**Background**
Children of six and up want a remote-control spider that looks alive. We need a battery toy spider that travels across the floor while its eight legs move as if walking, plays tunes, and blows lit mist from its mouth. It is played with indoors on smooth floors, and gets picked up, held back and leant on.

**Goals**
- Travel at 0.25 m/s or more, forwards and backwards.
- A child can steer it round a room with our present 2.4 GHz handset, which has two travel buttons and no others for driving.
- Cool mist, safe to touch, from a filling of at least 4 ml of tap water, put in with a dropper.
- At least 30 minutes of play on one set of cells.
- Factory cost of no more than US$7, without handset and carton.

**Constraints**
- 100,000 a year.
- No more than 320 mm wide, 275 mm long and 110 mm high in any position of the legs; no more than 400 g with cells.
- AA cells, 4.5 V at most; about 4 W with movement, mist and sound together.
- Withstands 5 N upwards at the end of any leg (lifted by one leg) and 50 N downwards on its back (a child's hand).
- Holding it back while it drives must not break it.
- EN 71-1 and EN IEC 62115. The cells are reached only with a tool, and the fastener stays with its cover. A cell put in backwards must do no harm.
- Water must not reach the electronics.
- The maker is a plastic toy moulder. Assembly is by hand, with no fitting or adjusting on the line. Moulds with side movements are accepted only where a part can't do without them.

**Design reasoning**

**What the spider has to survive**

Two loads matter: 5 N up at a claw, more than the toy's own weight, and 50 N down on the back, perhaps over one wheel. A child will also hold the toy while the motor runs, so the gears need protection. At US$7, a second motor or any machined part needs a strong case.

Positions below are x forward from the waist, y left and z up from the floor, in mm.

**Legs that walk for show, wheels that travel**

Legs that carry the toy are the obvious answer. With the swing chosen below, a claw moves 145 mm × sin 50° × sin 5.4° = 10 mm each way. Even with perfect grip, that gives about 42 mm a crank turn, or 0.12 m/s at 171 rpm. The brief asks for 0.25. So three hidden wheels carry the toy: one driven under the chest, two free at the rear, 60 mm apart. The legs only wave.

**Steering with two buttons**

A steering motor would add cost, and the handset has no button for it. Instead the drive wheel sits in a carrier that can swing 45° about an upright shaft. The wheel stands 5 mm beside that shaft. Tyre pull and gear force turn the carrier the same way: 1.3 N × 5 mm + 8 mN m = 14 mN m. Forwards they hold it straight against one gearbox half. In reverse they swing it against the other, and the toy backs round a circle of 83 mm radius, taken at the middle of the rear axle. The child backs up to turn, then drives on.

**One motor for wheel and legs**

A 130 motor gives 1 mN m at 8,000 rpm. Three stages of 10 to 36 teeth reduce it 46.7 to 1, so the crankshaft turns at 171 rpm with about 33 mN m. A crown on the crankshaft drives the upright shaft at 617 rpm, and 10 to 24 teeth bring the wheel to 257 rpm. On a fitted tyre of 28.4 mm that is 0.38 m/s. The wheel has up to 18 mN m, or 1.3 N of pull; rolling a 3.4 N toy on a smooth floor takes a few tenths of a newton.

A spring clutch on the crankshaft should slip near 39 mN m when greased, and near 70 when it has run dry. The tooth force is then 70 / 9 = 7.8 N. On a crown face 1.3 mm wide, with module 0.5 and a form factor of 0.2, the pinion tooth sees 60 MPa, close to what acetal bears. A slipping clutch repeats that load at every notch, so the teeth must be made wider or coarser before release, then tested.

Gears, eccentrics and hubs are moulded acetal in greased plain bores. The crankshaft is stainless wire, reduced to a 2 mm square and headed, with no turning. Its square carries the torque, and keys set the phase of the eccentrics pressed on it.

**Eight legs from four rocking bars**

Eight separate leg drives would need eight eccentrics and eight pivots. A nylon crossbar carrying a left and a right leg halves that. Each bar has a fork round an eccentric of 1 mm throw and rocks on trunnions sloped at 50°, so a leg swings fore and aft as it lifts. The swing is atan(1 / (16.5 × cos 50°)) = 5.4° each way. Neighbouring pairs run a quarter turn apart.

The longest-reaching claw dips 145 × cos 50° × sin 5.4° = 8.8 mm from a mid-height of 12, which leaves 3.2 mm above the floor.

All eight legs are alike: root, link and claw in ABS, hollow underneath to save mass, glued together and held by one screw. The crossbar's foot is a channel 6 × 6.3 mm. With 5 N at the claw it sees 5 × 110 / 29 mm³ = 19 MPa. The gearbox could not take all of that moment, so the edge of the leg's window in the body catches the foot from about 2 N.

**A hand on the back**

The abdomen dome stands on the chassis rim. The rear axles lie in slots open at the top, and the deck's tongues hold them down. If all 50 N comes over one wheel, its 2 mm pin sees at most 50 × 10 / 4 / 0.785 = 160 MPa, which steel bears easily. The deck has a screw each side of every rear wheel and ribs 4 mm high, and sees about 10 MPa. A push behind the axle, at x = -52, tips the toy back on to its belly.

**Cool mist and water in its place**

A heater given all 4 W would boil off only 4 / 2,260 = 0.0018 g/s, and would be hot. A 16 mm piezo mesh disc makes cold mist from about 0.3 A. A sprung felt wick feeds it from a welded tank, 28.6 × 17.6 × 11 mm inside before posts and corners, or about 5 ml.

The child fills it from below with the toy on its back. A silicone plug closes the neck, an O-ring seals the neck to the belly, and membranes cover the vents. The gearbox's nose backs the tank when the plug is pushed in.

**Moulds, cells and leads**

At this volume injection moulding suits nearly every plastic piece: ABS for shells, tank and gearbox, red PC for the eyes, PP for the rear wheels, TPE for the tyre. The silicone gasket and plug are compression moulded. Only leg root, mask and tank need slides; the other pieces are shaped to draw straight. Battery contacts are stamped, springs coiled, the wick die-cut.

Three AA cells lie under the abdomen. Ribs 1 mm high pass a cell's pip but keep a flat end 0.65 mm off the plus plate, and the board has a resettable fuse. The door's screw has a reduced shank and stays in the door.

Every lead that unplugs has a different socket on the board, so a mix-up is unlikely. The mist leads pass the waist above the crossbars. The eyes have their own plug, so the head lifts off.

**Putting it together**

The crank stack, gearbox, carrier and mist unit are built apart. Into the chassis go contacts, speaker, switch and rear wheels, then the deck over them and the board. Carrier, mist unit and gearbox follow from above, then head and dome, screwed from below. The back panel is the service lid, with one screw. The legs then go on from outside, and cells, fill plug and battery door come last. There are 42 tapping screws of one diameter. Keys set the crank's phase and the controller tunes itself to the mist disc, so no step should need fitting or adjusting; a trial build must show it.

**Check against the brief**

- Speed: met forwards, 0.38 m/s at 4.5 V. The motor takes 0.4 A running and 1.5 A stalled, so it loses 4.5 × 0.4 / 1.5 = 1.2 V in its winding, and 3.6 V gives 0.38 × 2.4 / 3.3 = 0.28 m/s. Losing 0.2 V in cells, fuse and leads would leave 0.25, so that loss must be worked out. Backwards the wheel runs on a wider circle than the rear axle, whose middle does 0.38 × 83 / 112 = 0.28 m/s, and only 0.28 × 83 / 112 = 0.21 at the 3.6 V of rechargeable cells: missed with those. The carrier's swing must be cut to 20°, which widens the circle to 83 / tan 20° = 228 mm at the axle, still small in a room, and 83 / sin 20° - 5 = 238 mm at the wheel. That gives 0.28 × 228 / 238 = 0.27 m/s, which a loss of only 0.13 V brings down to 0.25. If the loss is more, the wheel must be geared faster; either way it is to be tested on such cells. How the wheel's teeth mesh with their pinion at the new stop has still to be worked out.
- Steering: met with two buttons, as a quarter turn at 20° takes 228 × π / 2 = 358 mm of backing, but it turns only in reverse, and always to the same side.
- Water: met, about 5 ml against 4. Cool mist: no heater, so no scald; its output, and the disc's warmth when dry, are to be tested.
- Play time: to be tested; 0.7 Ah / 1.11 A = 38 minutes.
- Size: met, about 291 wide, 247 long at full swing and 97 high, against 320, 275 and 110.
- Mass: to be weighed. The specification is 300 g; adding up the pieces gives nearer 345 g with cells of 16 g. Alkaline cells of about 23 g make it 366 g, less than a tenth under 400.
- Supply: met, three AA cells, 3 × 1.5 = 4.5 V. Power: met, with a limit in the board's program. If every load peaked together, the toy would take 1.14 A × 3.6 V = 4.1 W, and 5.1 W at 4.5 V. So the board turns sound and mist down until everything together runs on 4 W, which is 4 / 3.6 = 1.11 A on rechargeable cells and 4 / 4.5 = 0.89 A on fresh ones. That takes up to 1.14 - 0.89 = 0.25 A from the 0.55 A of sound and mist; whether both are still good enough is to be tested, and so is the average.
- 5 N at a claw: to be tested. The notch in the gearbox's nose is the weak spot, and its stress has still to be worked out.
- 50 N on the back: rear axles and deck bear it. The dome is to be tested, and so are the drive wheel's carrier and the gearbox above it, which take a share when the push comes further forward.
- Held back: not shown. The teeth must be strengthened as above, then tested with the clutch. The clutch spring is of 0.7 mm wire and presses with 7.4 N, to slip at 70 mN m dry. With 0.8 mm wire it would press with 13 N, and a dry clutch might slip only at about 125 mN m, which would overload the teeth. Greased it slips at 39, not far above the 33 of normal running, so pulling away is to be tested too.
- Standards, reversed cells and water sealing: provided for, to be tested.
- Cost: not costed, so US$7 isn't shown until pieces and assembly are priced. One motor, passive steering, eight like legs and no machined parts serve it.

Two more points stay open. With all play taken up, the claws may clear the floor by only 0.2 mm, so their tips must be raised. And only its screws locate the nozzle clamp; whether the nozzle still meets the mask's mouth with all their play must be worked out.

The model below still has the 45° swing, and can't be released until that is changed.

design.py (build123d, millimetres) builds the pieces and their assembly, and ends with product, the parts list, where each made piece names the folder of its shop programs. Its other words: bodies: what moves as one, the first standing still; joins: how the copies of a body hold; joints: a tree, each at 0 in the pose drawn; holds_by: the pair that keeps a setting, or hand, or load; stops: copies that meet at the end of a range; couples: gears, screws, belts and cables; followers: pushed along until they touch; rolls: how it runs on the floor; cables: drawn only; order: each copy with the way it comes from, and how far; show: about six seconds of the product at work; along: threaded on before the wire is fixed; pushed: stays until it is moved on; yearly: how many are made in a year; spec: the ratings, loads, sizes and flows of such a product; turn: leaves its place by turning; drives: what moves each axis. Part 1 of 3:

FILE: design.py
"""Remote-control mist spider. X forward from the waist, Y left, Z up from the floor."""

import math
from collections import namedtuple
from functools import cache

from build123d import *


# ---- Moulding and screws
WALL = 1.2
DRAFT, RIB_DRAFT = 1.0, 0.6
SHUT_OFF = 3  # lean of the faces where one mould half shuts on the other
GATE_ROOM = 0.5  # for the vestige of a gate
CORNER, TIGHT_CORNER, LAND = WALL / 2, WALL / 3, 0.5  # radii of inside corners, and the land on an edge that would run out thin
PLAY = 0.1  # a side, on moulded running fits
GAP = 0.05  # between shells that lie on each other
LEAD_IN = 0.4
SCREW, PILOT, CLEAR, BOSS, HEAD_BORE = 2.3, 1.85, 2.5, 4.6, 4.9
PEG, PEG_GLUED = 3.0, 3.2
PIN, PIN_TIGHT = 2.0, 1.95  # steel pins and the square crankshaft
PIN_FREE, PIN_SEAT = PIN + 2 * PLAY, PIN + GAP

# ---- Skin: domes that stand on the level seam. plan: fullness of the outline behind and ahead of the middle;
# full: fullness of the rise at the rear, the front and the side; top: angle at which the dome ends flat.
Form = namedtuple("Form", "x rear front half high plan full top")
SEAM = 26
ABDOMEN = Form(-60, 56, 66, 51, 67.5, (2.05, 2), (2.25, 3.05, 2.65), 86)
THORAX = Form(30, 38, 46.5, 34.5, 48, (2.6, 2), (3.7, 3.05, 2.6), 86)
CREST = THORAX._replace(rear=39.5, front=50, half=36, high=51)
BELLY = ABDOMEN._replace(half=51.5, high=-17.5, full=(2.7, 5, 3.2), top=60)
CHEST = THORAX._replace(high=-16.5, full=(5, 4.2, 4.2), top=58)
LEAN = 0.03  # a dome's draft, as a share of its width
ARC_X, ARC_RADII, ARC_STEP = -55, (36, 25.5, 14.5), 0.35
GROOVE_WIDTH, GROOVE_DEPTH, GROOVE_END = 1.1, 0.35, -84
COLLAR_X, COLLAR_STEP, LAP = -9, 0.6, 2.5
MASK_X, MASK_PROUD, MASK_SUNK = 46, 1.2, 0.5
SEAM_LEAN = 2  # of the joints across the shells
HATCH, HATCH_Z, HATCH_LEAN = (-75, -24, -24, 24), 80, 25  # opening under the back panel; its edge leans with the skin

# ---- Back panel
PANEL_THICK, SCALE_THICK = 1.5, 1.1
LOBES = ABDOMEN._replace(rear=56, front=67.6, half=50, high=70.4)  # they stand proud of the spine
LOBE = [(-9, 12), (-9, 19), ((-14, 25.5), (-21, 29.5)), (-77, 31.5), ((-85.5, 28), (-91, 21)), (-91, 12)]
SCALE_EDGES, SCALE_FRONT, SCALE_RISE, SCALE_CUT, SPINE_HALF = (-29, -44, -59, -74, -88), -16, 2.0, 5.5, 12.5
PANEL_SCREW_X, PANEL_BOSS, PANEL_SEAT, PANEL_WAIST, PANEL_TOP = -14, 8.4, 82, 85.5, 87.5
HOOK_X, HOOK_Y, HOOK_WIDE, HOOK_THICK, HOOK_TOE = LOBE[-1][0] - GAP, 16.5, 5, 1.6, 2.7  # the panel hooks under the dome at the rear
LOBE_HOLLOW = (-74, -24, 14.5, 26)
KEEL_LONG, KEEL_HALF, SADDLE_RISE = 8, 2.6, 1.6

# ---- Head
CREST_OUTLINE = [(8, 9), (12, 16.5), (28, 17), (45, 15), (62, 12), (82, 8)]
BROW_Z = 57.5
CREST_PEGS, CREST_HOLLOW = [(19, 0), (39, 0)], (12, 42.5, -13, 13)
CREST_RIDGE = [(46, -0.3), (56, 0.5), (66, 1), (72, 1.3), (76.5, 1.8)]  # x, and how far it stands above the crest
EYE_CLIPS = [(38, -9), (18, -9)]  # forks under the roof, which hold the eyes' leads
CHEEK = [(50.5, 20), (85, 20), (85, 30.8), (52.5, 29.6)]  # the mask steps back along its lower rim
NOSE_HALF, NOSE_RIDGE, NOSE_BACK = 9.3, 1.0, 77.3
NOSE = [(78.9, 11), (80.2, 19), (81, 29), (80.6, 38), (78.6, 48), (74.4, 57), (70, 63)]
MOUTH_Z, MOUTH, LAMP_Z, LAMP_WINDOW = 29.5, 11.5, 19, 3.6
TUSK, TUSK_Y, TUSK_WIDTH = [(77.4, 23), (83, 22), (82.3, 13.5), (79.5, 10.1), (77.5, 10)], 5.5, 2.8
EYE, EYE_TURN, EYE_TILT, EYE_ROLL = (61, 23.7, 47.2), 55, 10, 7
SOCKET = [(-17.5, 0), (-15.5, 6), (-11.5, 10.5), (-6, 13), (1, 13.8), (8, 13), (15.5, 10.5), (16.5, 0), (14.5, -10), (6, -12), (-1, -13), (-7, -12), (-12, -9), (-15.5, -5)]
LID = [(-16, -0.5), (-8, 10.5), (2, 11.3), (12, 9.5), (15.5, 0), (12, -6), (8, -5.5), (3, -9), (-3, -10), (-10, -7)]
SOCKET_FLOOR, LID_PROUD = 0.5, 3.0
LENS_LONG, LENS_WIDE, LENS_SEAT, LENS_THICK, LENS_TUBE = 19.5, 8.6, 0.6, 3.0, 5.4
FANG_AT, FANG_TURN, FANG_FOOT, FANG_NECK, FANG_FLANGE = (76, 12.5), 26, 19.5, 4, 6
FANG_ROOT, FANG_WAIST, FANG_TIP = 4.4, 3.6, 2.6

# ---- Legs: r runs outward along a leg from its hip, z is the height above the floor
Pair = namedtuple("Pair", "x hip fan drop elbow phase")
PAIRS = [
    Pair(54, (56, 14.5), 31.5, 20.5, 8, 0),
    Pair(42.5, (42.5, 21), 15, 23.5, 9.5, 90),
    Pair(19.5, (27.5, 24), -6.5, 19.5, 8, 0),
    Pair(8, (10.5, 22), -29, 21, 3.5, 90),
]
LEG_WALL = 1.1
HUB_AT, HUB_D, HUB_PROUD = (27, 20.5), 15, 2.6
SHANK_WIDE, KNEE_WIDE, LINK_WIDE = 8.6, 10.8, 8.3
KNEE_STEP, KNEE_TOP, KNEE_NOSE, KNEE_HEEL, KNEE_ROOM = (38.5, 47), (56.5, 67), (59.5, 55), (49.5, 41), 48
LINK_TOP, LINK_LOW, LINK_END = 63, 42.5, 81
ROOT_PEG_R, ROOT_TONGUE_Z, CLAW_PEG_R, CLAW_TONGUE_Z, TONGUE_END, TONGUE_LOW = 52.3, 55, 85.2, 56, 88.4, 45
CLAW_TOP, CLAW_BACK, CLAW_TIP, CLAW_BELLY, CLAW_HEEL = (83.5, 64), (106, 42.8), (122, 12), (103, 30), (81, 42)
CLAW_WIDE, CLAW_TIP_WIDE, CLAW_TIP_LONG = 12.2, 3.8, 5.2
FOOT_Z, FOOT_THICK, FOOT_WIDE, FOOT_END, FOOT_GROOVE = 17, 6.3, 6, 33.7, 2  # a channel, 19 MPa under 5 N at the claw
ROOT_PAD, ROOT_RIB, FOOT_PEG = 4.6, 1.4, 3
WINDOW_WIDE, WINDOW_SILL = 12.8, 13.6

# ---- Leg drive
PIVOT_Z, PIVOT_SLOPE, TRUNNION, TRUNNION_REACH = 40, 50, 3, 8
CRANK_Z, THROW, CAM_D, CAM_WIDE, CAM_STUB, JOURNAL = 56.5, 1.0, 9, 3.6, 3.3, 5
CRANK_POSE, ROCK = 30, 5.4  # the crank as the toy stands; a crossbar's swing each way
CRANK_HEAD, CRANK_HEAD_HIGH, CRANK_POINT, SLEEVE_BORE, KEY_WIDE, KEY_LONG = 3.6, 1, 0.3, 3.1, 1.3, 1
CRANK_WIRE = 2.6  # the square shank is reduced from it and keeps it across its corners
BAR_THICK, BAR_HIGH, NECK_WIDE, PRONG_TOP = 3.6, 5.2, 4.2, 19.5
BAR_SWING = 15  # about its eccentric, as a crossbar is put in

# ---- Gears: 46.7 to 1 to the crankshaft, 31.1 to 1 to the wheel (0.38 m/s)
MODULE, PINION_TEETH, GEAR_TEETH, WHEEL_TEETH, BACKLASH = 0.5, 10, 36, 24, 0.12
PINION_LONG, GEAR_WIDE = 4, 2
WHEEL_MODULE = 0.7  # the wheel's crown is narrow, and has the most play
PINION_R = MODULE * PINION_TEETH / 2
CENTRES = MODULE * (PINION_TEETH + GEAR_TEETH) / 2
CROWN_R = 10
CLUTCH_X = -19  # pitch plane of the clutch crown
CROWN_CHAMFER, CROWN_WALL_X = 0.8, CLUTCH_X - 0.95  # running room: the clutch crown's back edge, and the gearbox's wall before its teeth
GEAR_X = [CLUTCH_X - PINION_R, CLUTCH_X - PINION_R - CENTRES]
GEAR_Y = [7.6, 7.6 + PINION_LONG]
GEAR_PIN_Y, GEAR_PIN_LONG = 0, 20
MOTOR_X, MOTOR_Y = GEAR_X[1] - CENTRES, 13.8
MOTOR_WIDE, MOTOR_FLAT, MOTOR_LONG, MOTOR_BOSS, MOTOR_BOSS_LONG = 20, 15, 25, 6, 1.6  # 130 motor
CLUTCH_CUP, CLUTCH_WEB, CLUTCH_DOG, CLUTCH_D, CLUTCH_SLEEVE = 3.1, 1.6, 2.2, 11.6, 7
SPLINES, SPLINE_ROOT, SPLINE_TIP, SPLINE_WIDE = 4, 4.9, 6.8, 1.4
DETENTS, DETENT_HIGH, DETENT_RAMP, DETENT_RADII, DETENT_RUNOUT = 6, 0.5, 30, (4, 5.6), 0.6
CLUTCH_SPRING = dict(wire=0.7, outer=8.8, active_coils=3, free_length=11, fitted_length=6)  # 7.4 N
SPRING_X = CLUTCH_X + CLUTCH_CUP + CLUTCH_WEB + CLUTCH_DOG
COLLAR_AT = SPRING_X + CLUTCH_SPRING["fitted_length"]
CRANK_ENDS = (CLUTCH_X + 1.5, PAIRS[0].x + CAM_STUB)
CRANK_LONG = CRANK_ENDS[1] - CRANK_ENDS[0]
CRANK_PROFILE = [(0, -CRANK_HEAD_HIGH), (CRANK_HEAD / 2, -CRANK_HEAD_HIGH), (CRANK_HEAD / 2, 0), (CRANK_WIRE / 2, 0), (CRANK_WIRE / 2, CRANK_LONG - 1), (PIN / 2 - CRANK_POINT, CRANK_LONG), (0, CRANK_LONG)]

# ---- Gearbox
PLATE, SLOT_HALF, SLOT_TOP, BOX_LOW, BOX_TOP = 2.6, 3.6, 62.4, 31, 67
CHAMBER_Y, BOX_FLANGE = 20.2, 6.5
WEB_X, WEB_TOP, WEB_WALL = [(PAIRS[i].x + PAIRS[i + 1].x) / 2 for i in (0, 2)], 63.8, 2.6  # webs between the crossbars, which carry the journals
BOX_SCREWS = [(60, 51.5), (WEB_X[0], WEB_TOP), *((x, PIVOT_Z) for x in WEB_X), (25.6, 40.5), (-2, 46), (-56.5, CRANK_Z)]
BOX_PEGS, BOX_PEG = [(WEB_X[1], WEB_TOP), (-14, 41)], 2.2
EAR_THICK, FRONT_EAR, REAR_EAR = 1.6, (34, 24.5, 51), (-6, 11, 33)

# ---- Wheels
CROWN_WEB = 1.4
KING_X, WHEEL_D, WHEEL_WIDE, WHEEL_Y, RIM_D, SWING = 31, 28, 7, -5, 24, 45
RIM_BARB, TYRE_STRETCH, TYRE_ROOM = 0.4, 0.5, 15.2  # the tyre is drawn free; on its rim it is 28.4 across, in a room of radius 15.2
AXLE_Z, AXLE_Y, AXLE_LONG, CHEEK_Y = WHEEL_D / 2, -10.9, 18, 4.8
KING_Z, KING_LONG, KING_POINT, KING_PINION_Z = 19.6, 32.4, 0.2, 45
KING_PROFILE = [(0, 0), (PIN / 2 - KING_POINT, 0), (PIN / 2, KING_POINT), (PIN / 2, KING_LONG - KING_POINT), (PIN / 2 - KING_POINT, KING_LONG), (0, KING_LONG)]
CARRIER_TOP, SPIGOT, SPIGOT_TOP, THRUST_D, LUG, LUG_REACH, LUG_HIGH = 30.7, 6.3, KING_PINION_Z - 0.2, 11, 2.6, 7.4, 3
SHOE_SCREWS = [(7.5, 7), (-7.5, 7)]
PAD_Z, PAD_SIZE = 5, 39
SHOE_D, SHOE_PLAY, SHOE_LIP, SHOE_LIFT = 32, 0.8, 1.5, 0.5  # the carrier's bearing lets the shoe stray 0.45
REAR_X, REAR_Y, REAR_D, REAR_WIDE, REAR_PIN_LONG, FAIRING_Z = -52, 30, 30, 6.4, 12, 7
SADDLE_TOP, STALK_WIDE, STALK_THICK = 19, 6, 2

# ---- Battery bay for three AA cells (IEC R6)
CELL_D, CELL_LONG, CELL_PITCH, CELL_Z = 14.3, 50.3, 14.5, 17.8
BAY_X, BAY_LONG, BAY_HALF, BAY_TOP, DOOR_Z = -47, 56.5, 22, 25.2, 9
BAY_ENDS = (BAY_X - BAY_LONG / 2, BAY_X + BAY_LONG / 2)
CELL_ROWS = ((-1, -1), (0, 1), (1, -1))  # row, and the way that its plus end points
DOOR_SCREW_X, DOOR_TABS, DOOR_TAB, DOOR_LUG, DOOR_CUP = -12.5, (-19.8, 19.8), 3.8, 6, 7.8
DOOR_SCREW, DOOR_LONG, DOOR_HEAD, DOOR_SEAT = 2.5, 8, 5, DOOR_Z + 2.2
DOOR_NECK, DOOR_NECK_LONG, DOOR_HOLE = 1.8, 4.8, 2.1  # the M2.5 thread is driven once through the smaller hole, and keeps the screw in the door
INSERT_D, INSERT_LONG, INSERT_Z = 3.5, 4, DOOR_SEAT + DOOR_NECK_LONG
STRIP, STRIP_WIDE, STRIP_BEND, CONTACT_Z, CONTACT_SCREW = 0.3, 5.6, 0.6, 32.6, 6
PLATE_FACE, PLATE_LOW, END_SCREW_Y = GAP + STRIP, 14, -6.2
GUARD_GAP, GUARD_HIGH, GUARD_WIDE = 6, 1, 1.6  # ribs beside each plus plate pass the pip, and keep a flat end 0.65 off
CELL_SPRING = dict(wire=0.5, outer=5.5, active_coils=4, free_length=8.5, fitted_length=BAY_LONG - CELL_LONG - 2 * PLATE_FACE)  # 3.8 N; 2.4 N on the shortest cell
CONTACTS = {"bridge": [(0, CELL_PITCH / 2), (1, -CELL_PITCH / 2)], "end": [(0, -CELL_PITCH), (1, CELL_PITCH)]}

# ---- Deck, board, speaker and switch
BOARD_X, BOARD_LONG, BOARD_WIDE, BOARD_Z, BOARD_THICK = -82, 43, 43, 44.5, 1.0
BOARD_SCREWS, BOARD_RESTS = [(18, 18), (-18, -18)], [(18, -18), (-18, 18)]
Series = namedtuple("Series", "name amps pitch ends wide high mated")  # ends: the socket's length beyond its pins; mated: its height with the plug in
EH, PH = Series("JST EH", 3, 2.5, 5, 3.8, 6, 8.1), Series("JST PH", 2, 2, 3.9, 4.5, 6, 8)
ZH, PICOBLADE = Series("JST ZH", 1, 1.5, 3, 3.5, 4.5, 5.6), Series("Molex PicoBlade", 1, 1.25, 3, 3.2, 4.2, 5.6)
Socket = namedtuple("Socket", "piece series poles x y turn grams")
SOCKETS = {
    "Speaker": Socket("Speaker plug", ZH, 2, -10, -17.5, 0, 0.1),
    "Battery": Socket("Battery plug", EH, 2, -2, -17.5, 0, 0.3),
    "Motor": Socket("Two-pole plug", PH, 2, 6, -17.5, 0, 0.2),
    "Mist": Socket("Mist plug", PICOBLADE, 2, 17.5, -10, 90, 0.1),
    "Mouth": Socket("Three-pole plug", PH, 3, 17.5, 0.8, 90, 0.3),
    "Eyes": Socket("Eyes plug", ZH, 3, 17.5, 9, 90, 0.15),  # its third pole is empty
}
AERIAL_AT = (-13.8, 18.3)  # pad of the aerial wire
SPEAKER_X, SPEAKER_Z, SPEAKER_D, SPEAKER_HIGH = -91, 21, 27, 5
SWITCH_AT, SWITCH_SIZE, SWITCH_TRAVEL = (-80, -29.5, 13.5), (12, 6, 6), 3  # the knob stands 1 to 2 proud of the belly
DECK_Z, DECK_FLANGE, DECK_SCREWS = 36, 4, [*((REAR_X, side * y) for y in (39.5, 19.5) for side in (1, -1)), (SWITCH_AT[0], -35.6), (-84, 18.6)]
DOME_SCREWS, WELL_TOP, WELL_FLOOR = [(x, side * y) for x, y in ((-22, 30), (-94.5, 26.5)) for side in (1, -1)], 56, 1.5

# ---- Mist unit with a tank of 5.3 ml
TANK_X, TANK_HALF, TANK_Z = (52.8, 65), 15.5, (15, 35)
WELD_RIDGE = 0.3  # the lid is drawn as moulded, standing on its ridge; it sinks by this much as it is welded
LID_X = TANK_X[0] - WELD_RIDGE
DISC_D, DISC_THICK, GASKET_D, GASKET_BORE, GASKET_THICK = 16, 0.6, 19, 9, 2.6
GASKET_BEAD, GASKET_SQUEEZE = (6.5, 7.9), 0.6  # the gasket is drawn free; its seat squeezes only the beads, by 23%, with 30 N
CLAMP_X, CLAMP_THICK, CLAMP_SCREW_Y, NOZZLE_END = TANK_X[1] + GASKET_THICK, 2, 12.4, 76.9
LAMP_X, LAMP_TAIL = 71.7, (-3, -1.3)  # flange of the mouth lamp; where its leads leave their sleeve
FILL_X, FILL_BORE, FILL_NECK, FILL_Z, TETHER_Y, TETHER_HOLE = 58, 7, 9.2, 9.9, 11, 2.6
FILL_PLUG, PLUG_HOLLOW = 7.8, 4.4  # the plug is drawn free; hollow, it goes in with about 8 N
RING_BORE, RING_CORD, RING_Z, CUP_BORE, CUP_TOP = 9, 1.5, 12.1, 11.6, 14.2  # an O-ring, squeezed 20%, keeps spilt water out of the body
TANK_EAR, TANK_EAR_THICK = (47.5, 12.5, 19), 2.4
WICK_THICK, WICK_X, WICK_LEG, WICK_TURN = 5, 58, 14, 35  # the leg slants, clear of the filler
WICK_SPRING = dict(wire=0.3, outer=4.2, active_coils=4, free_length=8, fitted_length=WICK_X - LID_X)
VENTS, VENT_D = [(8, 30), (-4, 18.6)], 5  # the low one lets the air out while the toy is filled on its back


# ---------------------------------------------------------------- shapes and features used throughout
def tan(degrees):
    return math.tan(math.radians(degrees))


def polar(r, degrees):
    return r * math.cos(math.radians(degrees)), r * math.sin(math.radians(degrees))


def both_sides(half):
    """An outline that is symmetric about the X axis, from its left half."""
    return [*half, *((x, -y) for x, y in reversed(half) if y)]


def ring(form, grow, k):
    """A dome's level section at the share k of its height."""
    rear, front, half = ((size + grow) * (1 - LEAN * k) * (1 - k**n) ** (1 / n) for size, n in zip(form[1:4], form.full))
    z, points = SEAM + k * math.copysign(abs(form.high) + grow, form.high), []
    for i in range(24):
        c, s = polar(1, 15 * i + (187.5 if form.x > 0 else 7.5))
        reach, n = (front, form.plan[1]) if c > 0 else (rear, form.plan[0])
        q = (abs(c) ** n + abs(s) ** n) ** (-1 / n)
        points.append(Vector(form.x + reach * c * q, half * s * q, z))
    return Wire([Edge.make_spline(points, periodic=True, parameters=list(range(25)))])


@cache
def dome(form, grow=0.0):
    """The solid dome, larger all round by grow."""
    n, turns = form.full[2], [polar(1, form.top * i / 11) for i in range(12)]
    return Solid.make_loft([ring(form, grow, s * (c**n + s**n) ** (-1 / n)) for c, s in turns])


def back_height(x, form=ABDOMEN):
    """The height of a dome's skin on the centre line."""
    reach, n = (form.front, form.full[1]) if x > form.x else (form.rear, form.full[0])
    low, high = 0, 1
    for _ in range(20):
        k = (low + high) / 2
        low, high = (k, high) if reach * (1 - LEAN * k) * (1 - k**n) ** (1 / n) > abs(x - form.x) else (low, k)
    return SEAM + form.high * k


def outline(*points, r=0):
    """A sketch through corner points; a pair of points is an arc through the first to the second."""
    edges, here = [], Vector(points[0])
    for step in (*points[1:], points[0]):
        arc = isinstance(step[0], tuple)
        there = Vector(step[1] if arc else step)
        if (there - here).length > 1e-6:
            edges.append(Edge.make_three_point_arc(here, step[0], there) if arc else Edge.make_line(here, there))
        here = there
    face = Face(Wire(edges))
    face = face.fillet_2d(r, face.vertices()) if r else face
    return face if face.normal_at().Z > 0 else -face


def rect(x0, x1, y0, y1, r=0):
    return outline((x0, y0), (x1, y0), (x1, y1), (x0, y1), r=r)


def prism(sketch, z0, z1, draft=0.0, on=Plane.XY):
    """The sketch, at z0 above the plane, drawn out to z1 and narrowing by the draft."""
    way = Vector(0, 0, z1 - z0)
    if draft:
        rim = sketch.outer_wire()
        solid = Solid.make_loft([rim, rim.offset_2d(-abs(z1 - z0) * tan(draft), kind=Kind.INTERSECTION).moved(Pos(way))], ruled=True)
    else:
        solid = Solid.extrude(sketch, way)
    return solid.moved(on.location * Pos(0, 0, z0))


def post(spot, d, z0, z1, draft=0.0, on=Plane.XY):
    """A round post or hole, d across at z0, narrowing by the draft toward z1."""
    base, long = Plane((*spot, z0), x_dir=(1, 0, 0), z_dir=(0, 0, z1 - z0)), abs(z1 - z0)
    solid = Solid.make_cone(d / 2, d / 2 - long * tan(draft), long, base) if draft else Solid.make_cylinder(d / 2, long, base)
    return solid.moved(on.location)


def pilot(spot, mouth, floor, on=Plane.XY):
    """A cored hole for a thread-forming screw."""
    return post(spot, PILOT, mouth, floor, RIB_DRAFT, on)


def across(sketch, half):
    """A side view (x, z) drawn out to both sides."""
    return prism(sketch, -half, half, on=Plane.XZ)


def ahead_of(x, lean):
    """All that lies ahead of a joint across the body, which leans forward as it rises."""
    return across(outline((x - SEAM * tan(lean), 0), (120, 0), (120, 110), (x + (110 - SEAM) * tan(lean), 110)), 70)


def cut(*tools):
    add(list(tools), mode=Mode.SUBTRACT)


def keep(tool):
    add(tool, mode=Mode.INTERSECT)


def rounded(solid, r, *way):
    """The solid with a radius on the edges round its last face along the way given."""
    return solid.fillet(r, solid.faces().sort_by(Axis((0, 0, 0), way))[-1].edges())


def inside_corners(part):
    """The edges where two faces meet in a sharp hollow corner."""
    sides, corners = {}, ShapeList()
    for face in part.faces():
        for edge in face.edges():
            normal = face.normal_at(edge @ 0.5)
            if edge in sides and normal.get_angle(sides[edge]) > 30 and normal.cross(sides[edge]).dot(edge % 0.5) < 0:
                corners.append(edge)
            sides[edge] = normal
    return corners


def turned(*points):
    """A body of revolution about Z from its half section (radius, z)."""
    return Solid.revolve(Plane.XZ * outline(*points), 360, Axis.Z)


def eye_plane(side):
    """On the skin at the middle of an eye: z outward, x to the rear on the left eye."""
    flat, up = polar(1, EYE_TILT)
    c, s = polar(1, EYE_TURN)
    return Plane((EYE[0], side * EYE[1], EYE[2]), x_dir=(-side * s, c, 0), z_dir=(c * flat, side * s * flat, up))


def leg_place(pair, side):
    return Pos(pair.hip[0], side * pair.hip[1]) * Rot(0, 0, side * (90 - pair.fan))


def fang_place(side):
    return Pos(FANG_AT[0], side * FANG_AT[1]) * Rot(0, 0, side * FANG_TURN)


def contact_place(end, y):
    return Pos(BAY_ENDS[end], y, CONTACT_Z) * Rot(0, 0, 180 * end)


def pole_places(pole):
    """On the bay's end walls, at the plus (1) or minus (-1) end of each cell, x toward the cell and z = 0 on the floor."""
    return [contact_place(int(way == pole), row * CELL_PITCH) * Pos(0, 0, -CONTACT_Z) for row, way in CELL_ROWS]


# ---------------------------------------------------------------- shells
def shell_bosses(form, spots, z):
    """Screw bosses that hang from a shell's roof down to z, cored right up to the skin."""
    with BuildPart() as bosses:
        add([post(spot, BOSS, z, 90, -0.5) for spot in spots])
        keep(dome(form, -WALL * 0.7))
        cut(*(pilot(spot, z, 90) for spot in spots))
    return bosses.part


def hatch():
    return prism(rect(*HATCH, r=5), HATCH_Z - 3, 100, -HATCH_LEAN)


def arch(form, grow, x, lean, reach):
    """A dome's section at a joint across the body, drawn out along X."""
    joint = ahead_of(x, lean).faces().sort_by(Axis.X)[0]
    return Solid.extrude((dome(form, grow) & joint).faces()[0], (reach, 0, 0))


def collar_arch(grow, reach):
    return arch(ABDOMEN, grow, COLLAR_X, SEAM_LEAN / 2, reach)


def hook_slots(grow=0.0):
    rear = HOOK_X - 0.3
    return [prism(rect(rear - grow, rear + 6 + grow, y - HOOK_WIDE / 2 - 0.2 - grow, y + HOOK_WIDE / 2 + 0.2 + grow), 72, 95) for y in (HOOK_Y, -HOOK_Y)]


def lug_saddle():
    """The skin rises between the panel's lobes to meet its lug."""
    rows = []
    for x, rise, half in ((COLLAR_X + 0.3, -0.3, 8), (-11.5, 0.5 * SADDLE_RISE, 7), (SCALE_FRONT + 1.2, SADDLE_RISE, 6.2)):
        top = back_height(x) + rise
        rows.append((Plane.YZ.offset(x) * outline((-half - 3.2, top - 5), (half + 3.2, top - 5), (half, top - 0.6), ((0, top), (-half, top - 0.6)))).outer_wire())
    return Solid.make_loft(rows)


@cache
def make_abdomen_dome():
    spot = (PANEL_SCREW_X, 0)
    with BuildPart() as groove:
        add(prism(rect(-120, GROOVE_END, -GROOVE_WIDTH / 2, GROOVE_WIDTH / 2), SEAM - 1, 100))
        cut(dome(ABDOMEN, -GROOVE_DEPTH))
    with BuildPart() as panel_boss:
        add([post(spot, PANEL_BOSS + 2.2, PANEL_SEAT - WALL, 92, -DRAFT), post(spot, BOSS, PANEL_SEAT - 7.5, PANEL_SEAT, -DRAFT)])
        keep(dome(ABDOMEN, -WALL / 2))
    with BuildPart() as shell:
        add(dome(ABDOMEN))
        for step, radius in enumerate(ARC_RADII, 1):  # three stepped arcs on each flank
            add(dome(ABDOMEN, step * ARC_STEP) & post((ARC_X, SEAM - 0.5), 2 * radius, -60, 60, on=Plane.XZ))
        add(lug_saddle())
        cut(groove.part)
        cut(dome(ABDOMEN, -WALL))
        cut(ahead_of(COLLAR_X, SEAM_LEAN / 2), hatch())
        cut(collar_arch(0.7 * LAND - WALL, -LAP))  # land on the inner front edge
        add([panel_boss.part, shell_bosses(ABDOMEN, DOME_SCREWS, WELL_TOP)])
        cut(post(spot, PANEL_BOSS + 0.2, PANEL_SEAT, 95, -DRAFT), pilot(spot, PANEL_SEAT + 0.1, PANEL_SEAT - 6.5))
        cut(*hook_slots())
    return shell.part


def scale_plate(front, rear, last):
    """One scale of the spine: it rises toward its rear edge, which has cut corners and a nick."""
    rows = []
    for x, rise in ((front + 3, 0), ((front + rear) / 2, 0.45), (rear - 1, 1)):
        rise = 0.4 if last else rise * SCALE_RISE
        top, half, sag = back_height(x) + SCALE_THICK + 0.4 + rise, SPINE_HALF + 1, 1.1 + 0.75 * rise
        rows.append((Plane.YZ.offset(x) * outline((-half, 70), (half, 70), (half, top - sag), ((0, top), (-half, top - sag)))).outer_wire())
    edge = [(front + 2, SPINE_HALF), (rear + SCALE_CUT, SPINE_HALF), (rear, SPINE_HALF - SCALE_CUT), (rear, 2), (rear + 2.5, 0)]
    with BuildPart() as plate:
        add(Solid.make_loft(rows))
        keep(prism(outline(*both_sides(edge)), 70, 101, RIB_DRAFT / 2))
    return plate.part


def keel(edge):
    """The spike that points rearward out of a scale's nick, lying on the next scale."""
    front, tip = edge + 3, edge + 3 - KEEL_LONG
    rows = []
    for x, half, rise in ((front, KEEL_HALF, SCALE_RISE), (tip, 0.4, 0.9)):
        skin = back_height(x) + SCALE_THICK
        rows.append(Wire.make_polygon([(x, y, z) for y, z in ((-half, skin - 0.5), (half, skin - 0.5), (half - 0.1, skin + 0.4 + 0.4 * rise), (0, skin + 0.4 + rise), (0.1 - half, skin + 0.4 + 0.4 * rise))]))
    return Solid.make_loft(rows, ruled=True)


def lobe_hollows(grow=0.0):
    x0, x1, y0, y1 = LOBE_HOLLOW
    return [dome(LOBES, grow - 1.3) & prism(rect(x0 - grow, x1 + grow, *sorted((side * (y0 - grow), side * (y1 + grow))), r=3), 75, 100) for side in (1, -1)]


def hook_toes(grow=0.0, draft=DRAFT):
    """In plan, the part of each hook that lies behind the panel."""
    return [prism(rect(HOOK_X - HOOK_TOE - grow, HOOK_X + 0.5, y - HOOK_WIDE / 2 - grow, y + HOOK_WIDE / 2 + grow), 86, 70, draft) for y in (HOOK_Y, -HOOK_Y)]


@cache
def make_back_panel():
    """The service lid over the board's plugs and the motor: two hooks behind, one screw in front."""
    spot, lean = (PANEL_SCREW_X, 0), 14 * tan(DRAFT)
    fronts = [SCALE_FRONT - 1, *(x + SCALE_CUT - 1.5 for x in SCALE_EDGES[:-1])]
    with BuildPart() as hooks:
        add(hook_toes())
        keep(dome(ABDOMEN, -WALL - PLAY))
        stem = across(outline((HOOK_X - lean, 72), (HOOK_X + HOOK_THICK - lean, 72), (HOOK_X + HOOK_THICK, 86), (HOOK_X, 86)), 30)
        add([stem & prism(rect(-100, -80, y - HOOK_WIDE / 2, y + HOOK_WIDE / 2), 86, 70, DRAFT) for y in (HOOK_Y, -HOOK_Y)])
        keep(dome(ABDOMEN, PANEL_THICK / 2))
        cut(dome(ABDOMEN, -2 * WALL - PLAY))
    with BuildPart() as panel:
        add(prism(outline(*LOBE), 60, 100))
        mirror(about=Plane.XZ)
        keep(dome(LOBES))
        for front, edge in zip(fronts, SCALE_EDGES):
            add(scale_plate(front, edge, edge == SCALE_EDGES[-1]))
        add([keel(edge) for edge in SCALE_EDGES[:-1]])
        cut(dome(ABDOMEN, GAP))
        underside = panel.faces().sort_by(SortBy.AREA)[-1]
        rim = [e for e in underside.outer_wire().edges() if abs(e.center().Y) > SPINE_HALF and e.center().X > LOBE[-1][0] + 1]
        chamfer(rim, 2 * LAND, 1.6 * LAND, reference=underside)  # land under the lobes' rim
        cut(*lobe_hollows())
        add([hooks.part, *(post(spot, PANEL_BOSS, PANEL_WAIST, z, DRAFT) for z in (PANEL_SEAT, PANEL_TOP))])
        cut(post(spot, HEAD_BORE, PANEL_SEAT + WALL, 95, -DRAFT), post(spot, CLEAR, PANEL_SEAT - 1, 90))
    return panel.part


def thorax_screws():
    return [(FRONT_EAR[0], side * FRONT_EAR[1]) for side in (1, -1)]


def waist_arch():
    """The way through the waist for the crankshaft and the leads."""
    return prism(outline((-15, SEAM - 1), (15, SEAM - 1), (14, 52), ((0, 65), (-14, 52))), -7, 7, on=Plane.YZ)


@cache
def make_thorax_shell():
    lap = MASK_SUNK + GAP
    with BuildPart() as collar:  # runs on under the abdomen dome
        add(dome(ABDOMEN, -COLLAR_STEP) & ahead_of(COLLAR_X + GAP, SEAM_LEAN / 2))
        add(dome(ABDOMEN, -WALL - GAP) & ahead_of(COLLAR_X - LAP, SEAM_LEAN / 2))
    with BuildPart() as clips:
        add([prism(rect(x - 1.5, x + 1.5, y + side * 1.3 - 0.5, y + side * 1.3 + 0.5), 68, 80, -RIB_DRAFT) for x, y in EYE_CLIPS for side in (1, -1)])
        keep(dome(THORAX, -WALL * 0.7))
    with BuildPart() as shell:
        add(dome(THORAX) - ahead_of(MASK_X - GAP, -SEAM_LEAN))
        add(dome(THORAX, -lap) - ahead_of(MASK_X + LAP, -SEAM_LEAN))  # lap under the mask
        add(collar.part)
        cut(dome(THORAX, -lap - 1))
        cut(dome(THORAX, -WALL) - ahead_of(MASK_X - LAP, -SEAM_LEAN))
        cut(dome(ABDOMEN, -WALL - GAP - 1))
        cut(waist_arch())
        fillet(inside_corners(shell.part).filter_by_position(Axis.X, -3, 1), CORNER)  # the waist
        add([shell_bosses(THORAX, thorax_screws(), FRONT_EAR[2] + EAR_THICK), clips.part])
        cut(*(post(peg, PEG_GLUED, 68, 80) for peg in CREST_PEGS), post((PANEL_SCREW_X, 0), PANEL_BOSS + 2.6, 70, 92))
    return shell.part


def under_brow():
    """What is cut away under the crest's front edge."""
    brow = outline((-15, -20), (15, -20), (15, 9), (10, 4), ((7.8, 1.1), (4, 0)), ((1.9, 0.3), (0, 1.2)), ((-1.9, 0.3), (-4, 0)), ((-7.8, 1.1), (-10, 4)), (-15, 9))
    return prism(brow.moved(Pos(0, BROW_Z)), 62, 85, on=Plane.YZ)


def crest_ridge():
    rows = []
    for x, rise in CREST_RIDGE:
        z = back_height(x, CREST)
        rows.append(Wire.make_polygon([(x, y, z + up) for y, up in ((0, rise), (-7, -2), (-7, -6), (7, -6), (7, -2))]))
    return Solid.make_loft(rows)


def crest_hollow(grow=0.0):
    x0, x1, y0, y1 = CREST_HOLLOW
    return dome(CREST, grow - 1.3) & prism(rect(x0 - grow, x1 + grow, y0 - grow, y1 + grow, r=4), 60, 85)


@cache
def make_crest():
    with BuildPart() as crest:
        add([dome(CREST), crest_ridge()])
        keep(prism(outline(*both_sides(CREST_OUTLINE), r=4), 45, 85, DRAFT))
        cut(under_brow())
        cut(dome(THORAX, GAP))
        cut(dome(THORAX, MASK_PROUD + GAP) & ahead_of(MASK_X - GAP, -SEAM_LEAN))
        cut(crest_hollow())
        add([post(peg, PEG, 71.5, 76.2, -0.5) for peg in CREST_PEGS])
    return crest.part


def nose_band():
    """The ridged band from the brow down to the chin."""
    rows = []
    for y, back in ((-NOSE_HALF, NOSE_RIDGE), (0, 0), (NOSE_HALF, NOSE_RIDGE)):
        line = [Vector(x - back * min((z - 9) / 12, 1), y, z) for x, z in NOSE]
        behind = [line[-1], Vector(64, y, NOSE[-1][1]), Vector(64, y, SEAM), Vector(NOSE_BACK, y, SEAM), Vector(NOSE_BACK + 0.15, y, NOSE[0][1]), line[0]]
        rows.append(Wire([Edge.make_spline(line), *(Edge.make_line(a, b) for a, b in zip(behind, behind[1:]))]))
    with BuildPart() as band:
        add(Solid.make_loft(rows, ruled=True))
        keep(prism(rect(-NOSE_HALF + 0.02, NOSE_HALF - 0.02, 5, BROW_Z), 63, 85, RIB_DRAFT, Plane.YZ))
    return band.part


def nose_room():
    """Hollow behind the band, which takes the mist nozzle."""
    return across(outline((70, SEAM - 1), (NOSE_BACK, SEAM - 1), (NOSE_BACK - 0.2, 40), (75.4, 48), (72, 55), (70, 55)), NOSE_HALF - 2)


def under_rim(front=NOSE_BACK):
    """Draft on the mask's lower rim."""
    return across(outline((0, 0), (front, 0), *((x, SEAM + (NOSE_BACK + 2 - x) * tan(0.7)) for x in (front, 0))), 60)


def almond(grow=0.0):
    a, b = LENS_LONG / 2 + 1.5 * grow, LENS_WIDE / 2 + grow
    return outline((-a, -0.6), ((0, -b), (a, -0.6)), (a, 0.6), ((0, b), (-a, 0.6)))


def lens_plane(side):
    plane = eye_plane(side)
    return Plane(plane.location * Pos(0, 0, LENS_SEAT) * Rot(0, 0, side * EYE_ROLL))


def lens_pocket(side):
    """The lens's seat; it opens out toward the rear."""
    rows = [almond(GAP).outer_wire(), almond(2.6).outer_wire().moved(Pos(side * 2, -0.5, 6))]
    return Solid.make_loft(rows, ruled=True).moved(lens_plane(side).location)


def lamp_hole(side):
    middle = lens_plane(side).offset(-0.5).origin
    return post((middle.X, middle.Z), LENS_TUBE + 0.6, -middle.Y + side * 4, -middle.Y - side * 6, on=Plane.XZ)


def eye_relief(points, side, sizes):
    """A loft about the eye's axis through the outline at (height, scale)."""
    rows = [Wire.make_polygon([(side * u * f, v * f, z - u * u / 90 - v * v / 150) for u, v in points]) for z, f in sizes]
    walls = Shell.make_loft(rows, ruled=True).faces()
    for row, z in ((rows[0], sizes[0][0] - 2), (rows[-1], sizes[-1][0] + 2)):
        walls += [Face(Wire.make_polygon([e @ 0, e @ 1, (0, 0, z)])) for e in row.edges()]
    return Solid(Shell(walls)).fix().moved(eye_plane(side).location)


@cache
def make_mask():
    with BuildPart() as sockets:
        add([across(outline(*CHEEK), 40), *(eye_relief(SOCKET, side, ((-2, 0.8), (4, 1.12))) for side in (1, -1))])
        cut(dome(THORAX, SOCKET_FLOOR))
    with BuildPart() as lids:
        add([eye_relief(LID, side, ((-1.2, 1.1), (4.6, 0.62))) for side in (1, -1)])
        keep(dome(THORAX, LID_PROUD))
    with BuildPart() as mask:
        add(dome(THORAX, MASK_PROUD))
        cut(sockets.part)
        add(lids.part)
        keep(ahead_of(MASK_X, -SEAM_LEAN))
        add(nose_band())
        cut(dome(THORAX, -MASK_SUNK))
        cut(nose_room())
        cut(under_rim())
        tusk = across(outline(*TUSK), TUSK_WIDTH) & prism(rect(-TUSK_WIDTH / 2, TUSK_WIDTH / 2, 5, 30), 77, 85, 3, Plane.YZ)
        add([tusk.moved(Pos(0, side * TUSK_Y)) for side in (1, -1)])
        cut(post((0, MOUTH_Z), MOUTH, 74, 85, -DRAFT, Plane.YZ), post((0, LAMP_Z), LAMP_WINDOW, 74, 85, on=Plane.YZ))
        for side in (1, -1):
            cut(lens_pocket(side), lamp_hole(side))
    return mask.part


@cache
def make_eye_lens():
    with BuildPart() as lens:
        add(prism(almond(), 0, LENS_THICK + 1, 2))
        keep(Solid.make_sphere(27).rotate(Axis.X, 90).moved(Pos(0, 0, LENS_THICK - 27)))
        add(post((0, 0), LENS_TUBE, -2.4, 0))  # lamp holder
        cut(post((0, 0), PEG_GLUED, -2.4, 1.9))
    return lens.part


@cache
def make_fang():
    low, rim = FANG_FOOT, SEAM - 0.1
    with BuildPart() as blade:
        add(across(outline((14.5, 23), ((23.5, 19.5), (28.5, 11.5)), (32, 12.5), ((26.5, 27), (16.5, 35.5)), (14.5, 33.5)), FANG_ROOT))
        keep(prism(outline(*both_sides([(14, FANG_ROOT / 2), (33, FANG_TIP / 2)])), 0, 40))
        chamfer([e for e in blade.edges() if abs(e.center().Y) > 1 and e.length > 10 and e.center().X > 16], 0.5)
    with BuildPart() as fang:
        add(across(outline((-2.1, low), (8, 22), (8, 33), (5, 32.5), (-0.6, 28.5), (-0.6, rim), (-2.1, rim)), FANG_ROOT / 2))
        add(across(outline((7, 21.8), (15, 23), (15, 33), (7, 32.3)), FANG_WAIST / 2))
        add(blade.part)
        add([across(rect(-4, -2, low, rim), FANG_NECK / 2), across(rect(-5.5, -3.7, low, rim), FANG_FLANGE / 2)])
    return fang.part


# ---------------------------------------------------------------- legs
def leg_wedge(r0, r1, half0, half1, z0):
    """A leg piece's width: half0 at r0 and half1 at r1 on the level z0, with draft upward."""
    rows = []
    for z in (0, 75):
        lose = (z - z0) * tan(RIB_DRAFT)
        rows.append(Wire.make_polygon([(r, y, z) for r, y in both_sides([(r0, half0 - lose), (r1, half1 - lose)])]))
    return Solid.make_loft(rows, ruled=True)


def along_sides(part, shortest):
    """The edges where a leg piece's flanks meet its back."""
    flanks = [f for f in part.faces() if abs(f.normal_at().Y) > 0.9]
    backs = [f for f in part.faces() if f.normal_at().Z > 0.3]
    return [e for f in flanks for e in f.edges() if e.length > shortest and any(e.is_same(b) for back in backs for b in back.edges())]


def root_roof(drop):
    """Side view of the room in a leg root, its roof lying drop under the back."""
    r = HUB_AT[0] - HUB_D / 2
    top = FOOT_Z + FOOT_THICK
    return outline((r - 2, 0), (KNEE_ROOM + 1, 0), (KNEE_ROOM + 1, 60.1 - drop), (KNEE_STEP[0] + 2.2, 52.4 - drop), (KNEE_STEP[0] + 2, KNEE_STEP[1] - drop + 2), (23, 30 - drop), (22.8, top), (r - 2, top))


def knee_roof(drop):
    return outline((KNEE_ROOM, 0), (65, 0), (65, LINK_TOP + PLAY), (55, LINK_TOP + PLAY), (KNEE_ROOM + 0.5, 59.7 - drop))


def root_rooms():
    """The channel under the shank and the fork that takes the link, both open underneath."""
    shank, knee = SHANK_WIDE / 2 - LEG_WALL, LINK_WIDE / 2 + PLAY
    return across(root_roof(2), 10) & leg_wedge(10, 70, shank, shank, HUB_AT[1] - HUB_D / 2), across(knee_roof(2), 10) & leg_wedge(10, 70, knee, knee, LINK_LOW)


def hub_rooms():
    """The round bosses are cored from below."""
    (r, z), inner, outer = HUB_AT, HUB_D / 2 - 2, SHANK_WIDE / 2 + HUB_PROUD - 1.4
    side = outline((r - inner - 0.3, 0), (r + inner + 0.3, 0), (r + inner, z), ((r, z + inner), (r - inner, z)))
    return [across(side, 10) & prism(rect(10, 45, *sorted((way * 2.8, way * (outer + 0.1)))), z - HUB_D / 2 - 6, 30, RIB_DRAFT) for way in (1, -1)]


def knee_facet(side):
    """Bevels the step from the knee's flank down to the shank's."""
    low, high = side * SHANK_WIDE / 2, side * (KNEE_WIDE / 2 + 0.1)
    rows = [[(KNEE_STEP[0] - 3, low, KNEE_STEP[1] + 2.6), (47.2, low, 39.5), (40, low, 36)], [(KNEE_STEP[0] - 1, high, KNEE_STEP[1] + 6.5), (50.5, high, 39.5), (40, high, 36)]]
    return Solid.make_loft([Wire.make_polygon(row) for row in rows], ruled=True)


@cache
def make_leg_root():
    """Bears on the crossbar's foot at both ends and at the screw; the foot's peg locates it between pad and rib."""
    (r, z), hub, foot_top = HUB_AT, HUB_D / 2, FOOT_Z + FOOT_THICK
    heel = (r + polar(hub, -30)[0], z + polar(hub, -30)[1])
    with BuildPart() as knee:
        add(across(outline(KNEE_STEP, (46, 40.5), KNEE_HEEL, (KNEE_NOSE, KNEE_TOP), (39, 51)), KNEE_WIDE / 2))
        fillet(along_sides(knee.part, 15), 1.5)
        cut(knee_facet(1), knee_facet(-1))
    with BuildPart() as shank:
        add(across(outline((r - hub, z), ((r, z - hub), heel), (46, 40.5), (45, 48), (39.5, 48), (22, 29), (r - hub, 25)), SHANK_WIDE / 2))
        fillet(along_sides(shank.part, 15), 1.3)
    with BuildPart() as discs:
        add(post(HUB_AT, HUB_D - 0.6, -SHANK_WIDE / 2 - HUB_PROUD, SHANK_WIDE / 2 + HUB_PROUD, on=Plane.XZ))
        fillet(discs.edges().filter_by(GeomType.CIRCLE), 1.3)
    with BuildPart() as room:
        add([way.solid().fillet(CORNER, along_sides(way, 1)) for way in root_rooms()])
        cut(*(prism(rect(r0, r1, -5, 5), foot_top, 45, -RIB_DRAFT) for r0, r1 in ((r - ROOT_PAD / 2, r + ROOT_PAD / 2), (FOOT_END - ROOT_RIB, FOOT_END))))
        cut(post((ROOT_PEG_R, 0), PEG, ROOT_TONGUE_Z - 6, 65), post((ROOT_PEG_R, 0), PEG + 0.8, ROOT_TONGUE_Z, 65, -RIB_DRAFT))
    with BuildPart() as root:
        add([shank.part, knee.part, discs.part])
        cut(room.part, pilot((r, 0), foot_top, foot_top + 8.4))
        cut(*hub_rooms())
        corners = inside_corners(root.part).filter_by(lambda e: abs(e.center().Y) > 2.5 and e.length > 4)
        fillet([e for e in corners if abs(e.center().Y) > 5 or (e.center().X > FOOT_END and abs((e % 0.5).Z) > 0.99)], TIGHT_CORNER)
    return root.part


def link_side():
    neck = (KNEE_ROOM + 0.8, 55.8, LINK_END + 0.4)
    return outline(
        (neck[0], ROOT_TONGUE_Z - 6), (neck[1] - 0.8, ROOT_TONGUE_Z - 6), (neck[1] - 0.6, LINK_LOW + 0.4), ((68, 45.3), (LINK_END + 1, TONGUE_LOW)),
        (TONGUE_END, TONGUE_LOW), (TONGUE_END - 0.2, CLAW_TONGUE_Z), (neck[2] + 0.1, CLAW_TONGUE_Z),
        (neck[2], 58.8), ((68, 62.3), (neck[1] + 0.1, LINK_TOP)), (neck[1], ROOT_TONGUE_Z), (neck[0] + 0.2, ROOT_TONGUE_Z),
    )


def link_room(wall):
    half, roof = LINK_WIDE / 2 - wall, CLAW_TONGUE_Z - wall - 0.3
    side = outline(
        (55.6 + wall, 0), (TONGUE_END + 0.7 - wall, 0), (TONGUE_END - 0.2 - wall, roof), (LINK_END + 0.4 - wall, roof), (LINK_END + 0.3 - wall, 59 - wall),
        ((68, 62.1 - wall), (56.2 + wall, LINK_TOP - wall - 0.3)),
    )
    return across(side, 10) & leg_wedge(40, 95, half, half, LINK_LOW)


@cache
def make_leg_link():
    """Runs on into the claw as a box, whose two flanks are glued to the claw's walls; the pegs only locate."""
    with BuildPart() as link:
        add(across(link_side(), 10))
        keep(leg_wedge(40, 95, LINK_WIDE / 2, LINK_WIDE / 2, LINK_LOW))
        chamfer(along_sides(link.part, 15), 0.7)
        keep(claw_wedge(LEG_WALL + PLAY))
        room = link_room(LEG_WALL).solid()
        cut(room.fillet(CORNER, room.edges().filter_by_position(Axis.Z, 1, LINK_TOP)))
        cut(*(post((r, 0), PEG_GLUED, 40, 58) for r in (ROOT_PEG_R, CLAW_PEG_R)))
        cut(post((62.5, 0), 3, LINK_TOP - 0.35, 65) - post((62.5, 0), 1, 60, 66))  # round mark on the back
    return link.part


def claw_wedge(wall):
    slope = (CLAW_WIDE - CLAW_TIP_WIDE) / 2 / (CLAW_TIP[0] - CLAW_HEEL[0])
    half = CLAW_WIDE / 2 - wall
    return leg_wedge(40, 126 - 4 * wall, half + slope * (CLAW_HEEL[0] - 40), half - slope * (126 - 4 * wall - CLAW_HEEL[0]), HUB_AT[1] + 4.5)


def claw_room(wall, corner=0):
    (r, z), k = CLAW_TIP, 1.25 * wall
    side = outline((CLAW_HEEL[0] + k - 0.5, 0), (r - k + 0.2, 0), (r - k, z), ((CLAW_BACK[0] - 0.8 * k, CLAW_BACK[1] - 0.6 * k), (CLAW_TOP[0] + 0.5, CLAW_TOP[1] - 0.4 - 1.3 * k)), (CLAW_HEEL[0] + k + 0.1, 58))
    snug = LINK_WIDE / 2 + PLAY + LEG_WALL - wall
    room = (across(side, 10) & claw_wedge(wall)).solid()
    roof = [e for e in room.edges() if abs(e.center().Y) > 0.5 and e.center().X > CLAW_BELLY[0] and e.center().Z > 1]
    return (room.fillet(corner, roof) if corner else room) & leg_wedge(70, 130, snug, snug, LINK_LOW)


def claw_mouth():
    return across(rect(75, LINK_END + 3, 0, 59.1), 10) & leg_wedge(70, 95, LINK_WIDE / 2 + PLAY, LINK_WIDE / 2 + PLAY, LINK_LOW)

@cache
def make_claw():
    heel = (CLAW_TIP[0] - CLAW_TIP_LONG, CLAW_TIP[1])
    with BuildPart() as room:  # open underneath
        add([claw_room(LEG_WALL, CORNER), claw_mouth()])
        cut(post((CLAW_PEG_R, 0), PEG, CLAW_TONGUE_Z - 2, 65), post((CLAW_PEG_R, 0), PEG + 0.8, CLAW_TONGUE_Z, 65, -RIB_DRAFT))
    with BuildPart() as claw:
        add(across(outline(CLAW_HEEL, (CLAW_BELLY, heel), CLAW_TIP, (CLAW_TIP[0] - 0.1, CLAW_TIP[1] + 1.3), (CLAW_BACK, (CLAW_TOP[0] - 4.5, CLAW_TOP[1] + 2.8))), 10))
        keep(claw_wedge(0))
        fillet(along_sides(claw.part, 30), 1.4)
        cut(across(outline((CLAW_HEEL[0], 40), (CLAW_HEEL[0] + 0.4, 58), (CLAW_TOP[0] + 2.1, CLAW_TOP[1] + 6), (70, 70), (70, 40)), 10), room.part)
    return claw.part


# ---------------------------------------------------------------- chassis
def bowls(grow):
    return [dome(BELLY, grow), dome(CHEST, grow)]


def seam_prism(grow, z0, z1):
    """Upright on the abdomen's outline at the seam, with draft from z0 to z1."""
    rows = [ring(ABDOMEN, grow + more, 0).moved(Pos(0, 0, z - SEAM)) for z, more in ((z0, 0), (z1, -(z1 - z0) * tan(DRAFT) * (1 if z1 < SEAM else -1)))]
    return Solid.make_loft(rows, ruled=True)


def wells():
    """Where the shells' screws go in from below, and how high each well reaches."""
    return [*((spot, WELL_TOP) for spot in DOME_SCREWS), *((spot, FRONT_EAR[2]) for spot in thorax_screws())]


def contact_screws():
    return [tuple(contact_place(end, y) * Pos(CONTACT_SCREW, END_SCREW_Y * (kind == "end")))[0] for kind, spots in CONTACTS.items() for end, y in spots]


def inner_posts():
    """Screw posts in the chassis: place, foot and top."""
    return [
        *(((REAR_EAR[0], side * REAR_EAR[1]), DOOR_Z, REAR_EAR[2]) for side in (1, -1)),
        *(((TANK_EAR[0], side * TANK_EAR[1]), DOOR_Z, TANK_EAR[2]) for side in (1, -1)),
        *(((x, y), BAY_TOP + WALL / 2 if x > BAY_ENDS[0] and abs(y) < BAY_HALF else DOOR_Z, DECK_Z) for x, y in DECK_SCREWS),
        *(((x, y), BAY_TOP + WALL / 2, CONTACT_Z) for x, y, _ in contact_screws()),
    ]


def bay(grow):
    """The battery bay, open below."""
    box = prism(rect(BAY_ENDS[0] - grow, BAY_ENDS[1] + grow, -BAY_HALF - grow, BAY_HALF + grow), BAY_TOP + grow, DOOR_Z + WALL, -RIB_DRAFT)
    return box.fillet(CORNER + grow, box.edges().filter_by_position(Axis.Z, CELL_Z - 1, BAY_TOP + grow + 1))


def door_plan(grow):
    rim = WALL + 0.15 + grow
    return rect(BAY_ENDS[0] - rim, BAY_ENDS[1] + rim, -BAY_HALF - rim, BAY_HALF + rim, r=1)


def pad_plan(grow):
    half = PAD_SIZE / 2 + grow
    return rect(KING_X - half, KING_X + half, -half, half, r=9 + grow)


def leg_windows(grow=0.0):
    half = WINDOW_WIDE / 2 + grow
    return [prism(rect(p.elbow - 4, p.elbow + 10, -half, half), WINDOW_SILL - grow, SEAM + 4, -SHUT_OFF).moved(leg_place(p, side)) for p in PAIRS for side in (1, -1)]


def sill_lands():
    inside = prism(Face(ring(CHEST, 0, (WINDOW_SILL - LAND - SEAM) / CHEST.high)), -2, 2)  # the windows' sills end blunt
    return [window.moved(Pos(0, 0, -2 * LAND)) - inside & prism(rect(-20, 90, -50, 50), 0, WINDOW_SILL) for window in leg_windows()]


def fang_notches():
    return [prism(rect(-4.5, 0, -FANG_NECK / 2 - PLAY, FANG_NECK / 2 + PLAY), FANG_FOOT, SEAM + 4, -SHUT_OFF).moved(fang_place(side)) for side in (1, -1)]


def nozzle_notch():
    return prism(rect(66, 80, -6.4, 6.4), 14.8, SEAM + 4, -SHUT_OFF)


def wheel_slots():
    half = REAR_WIDE / 2 + 0.4
    rows = lambda y: [rect(REAR_X - x, REAR_X + x, y - w, y + w).outer_wire().moved(Pos(0, 0, z)) for x, w, z in ((13.2, half, FAIRING_Z - 1), (16.6, half + 0.12, 17), (17, half + 0.15, SADDLE_TOP + 1))]
    return [Solid.make_loft(rows(side * REAR_Y), ruled=True) for side in (1, -1)]


def tab_pockets():
    x = BAY_ENDS[0] - WALL - 0.15
    return [prism(rect(x - 2.8, x, y - DOOR_TAB / 2 - 0.3, y + DOOR_TAB / 2 + 0.3), DOOR_Z + WALL, 16) for y in DOOR_TABS]


def tab_ways():
    return [prism(rect(BAY_ENDS[0] - 2, BAY_ENDS[0] + 1, y - DOOR_TAB / 2 - 0.3, y + DOOR_TAB / 2 + 0.3), DOOR_Z + WALL, DOOR_Z + 2 * WALL + 0.2) for y in DOOR_TABS]


def plus_ways():
    """The plus plates slide down these from above, on to a sill that leads the pip over their edge."""
    sill, rows = PLATE_LOW - 0.3, []
    for z in (sill, BAY_TOP + 2):
        back, more = (z - sill) * tan(RIB_DRAFT), (z - sill) * tan(SHUT_OFF)
        rows.append(rect(-back, 1.8 + more, -GUARD_GAP / 2 - more, GUARD_GAP / 2 + more).outer_wire().moved(Pos(0, 0, z)))
    return [Solid.make_loft(rows, ruled=True).moved(place) for place in pole_places(1)]


def minus_windows():
    half = CELL_SPRING["outer"] / 2 + 0.4
    return [prism(rect(0, CELL_SPRING["free_length"] + 1, -half, half), BAY_TOP - 1, BAY_TOP + 2).moved(place) for place in pole_places(-1)]


def plus_guard():
    low, half = DOOR_Z + WALL + 0.5, GUARD_GAP / 2
    with BuildPart() as guard:
        add(prism(rect(-0.8, GUARD_HIGH, -half - GUARD_WIDE, half + GUARD_WIDE), BAY_TOP, low, RIB_DRAFT))
        cut(across(outline((-0.3, low), (2, low), (2, PLATE_LOW), (PLATE_FACE - 0.03, PLATE_LOW)), half))
    return guard.part


def pole_signs():
    """Plus and minus, sunk in the bay's roof."""
    bar, upright = (prism(rect(14 - x, 14 + x, -y, y), BAY_TOP - 1, BAY_TOP + 0.25) for x, y in ((0.6, 3), (3, 0.6)))
    return [*(bar.moved(place) for pole in (1, -1) for place in pole_places(pole)), *(upright.moved(place) for place in pole_places(1))]


def grille():
    return [(SPEAKER_X - 1 + x, y) for x, y in ((0, 0), *(polar(4.2, 60 * i) for i in range(6)), *(polar(8.2, 30 * i + 15) for i in range(12)))]


def switch_plan(x, y):
    return rect(SWITCH_AT[0] - x, SWITCH_AT[0] + x, SWITCH_AT[1] - y, SWITCH_AT[1] + y)


def switch_recess(grow=0.0):
    return prism(switch_plan(4.6 + grow, 2.2 + grow), SWITCH_AT[2] - WALL + grow, 5, -3)


def well_bores(grow=0.0):
    return [post(spot, HEAD_BORE + 2 * grow, top - WELL_FLOOR + grow, 4, -RIB_DRAFT) for spot, top in wells()]


def door_pocket(grow=0.0):
    """Takes the door's cup and the threaded insert."""
    cup, way, insert, floor = DOOR_CUP / 2 + 0.15 + grow, INSERT_D / 2 + 0.3 + grow, INSERT_D / 2 + grow, DOOR_SEAT + WALL + grow
    steps = [(cup, DOOR_Z - 1), (cup, floor), (way, floor), (insert, INSERT_Z + grow), (insert, INSERT_Z + INSERT_LONG + 0.5 + grow)]
    return turned((0, DOOR_Z - 1), *steps, (0, steps[-1][1])).moved(Pos(DOOR_SCREW_X, 0))
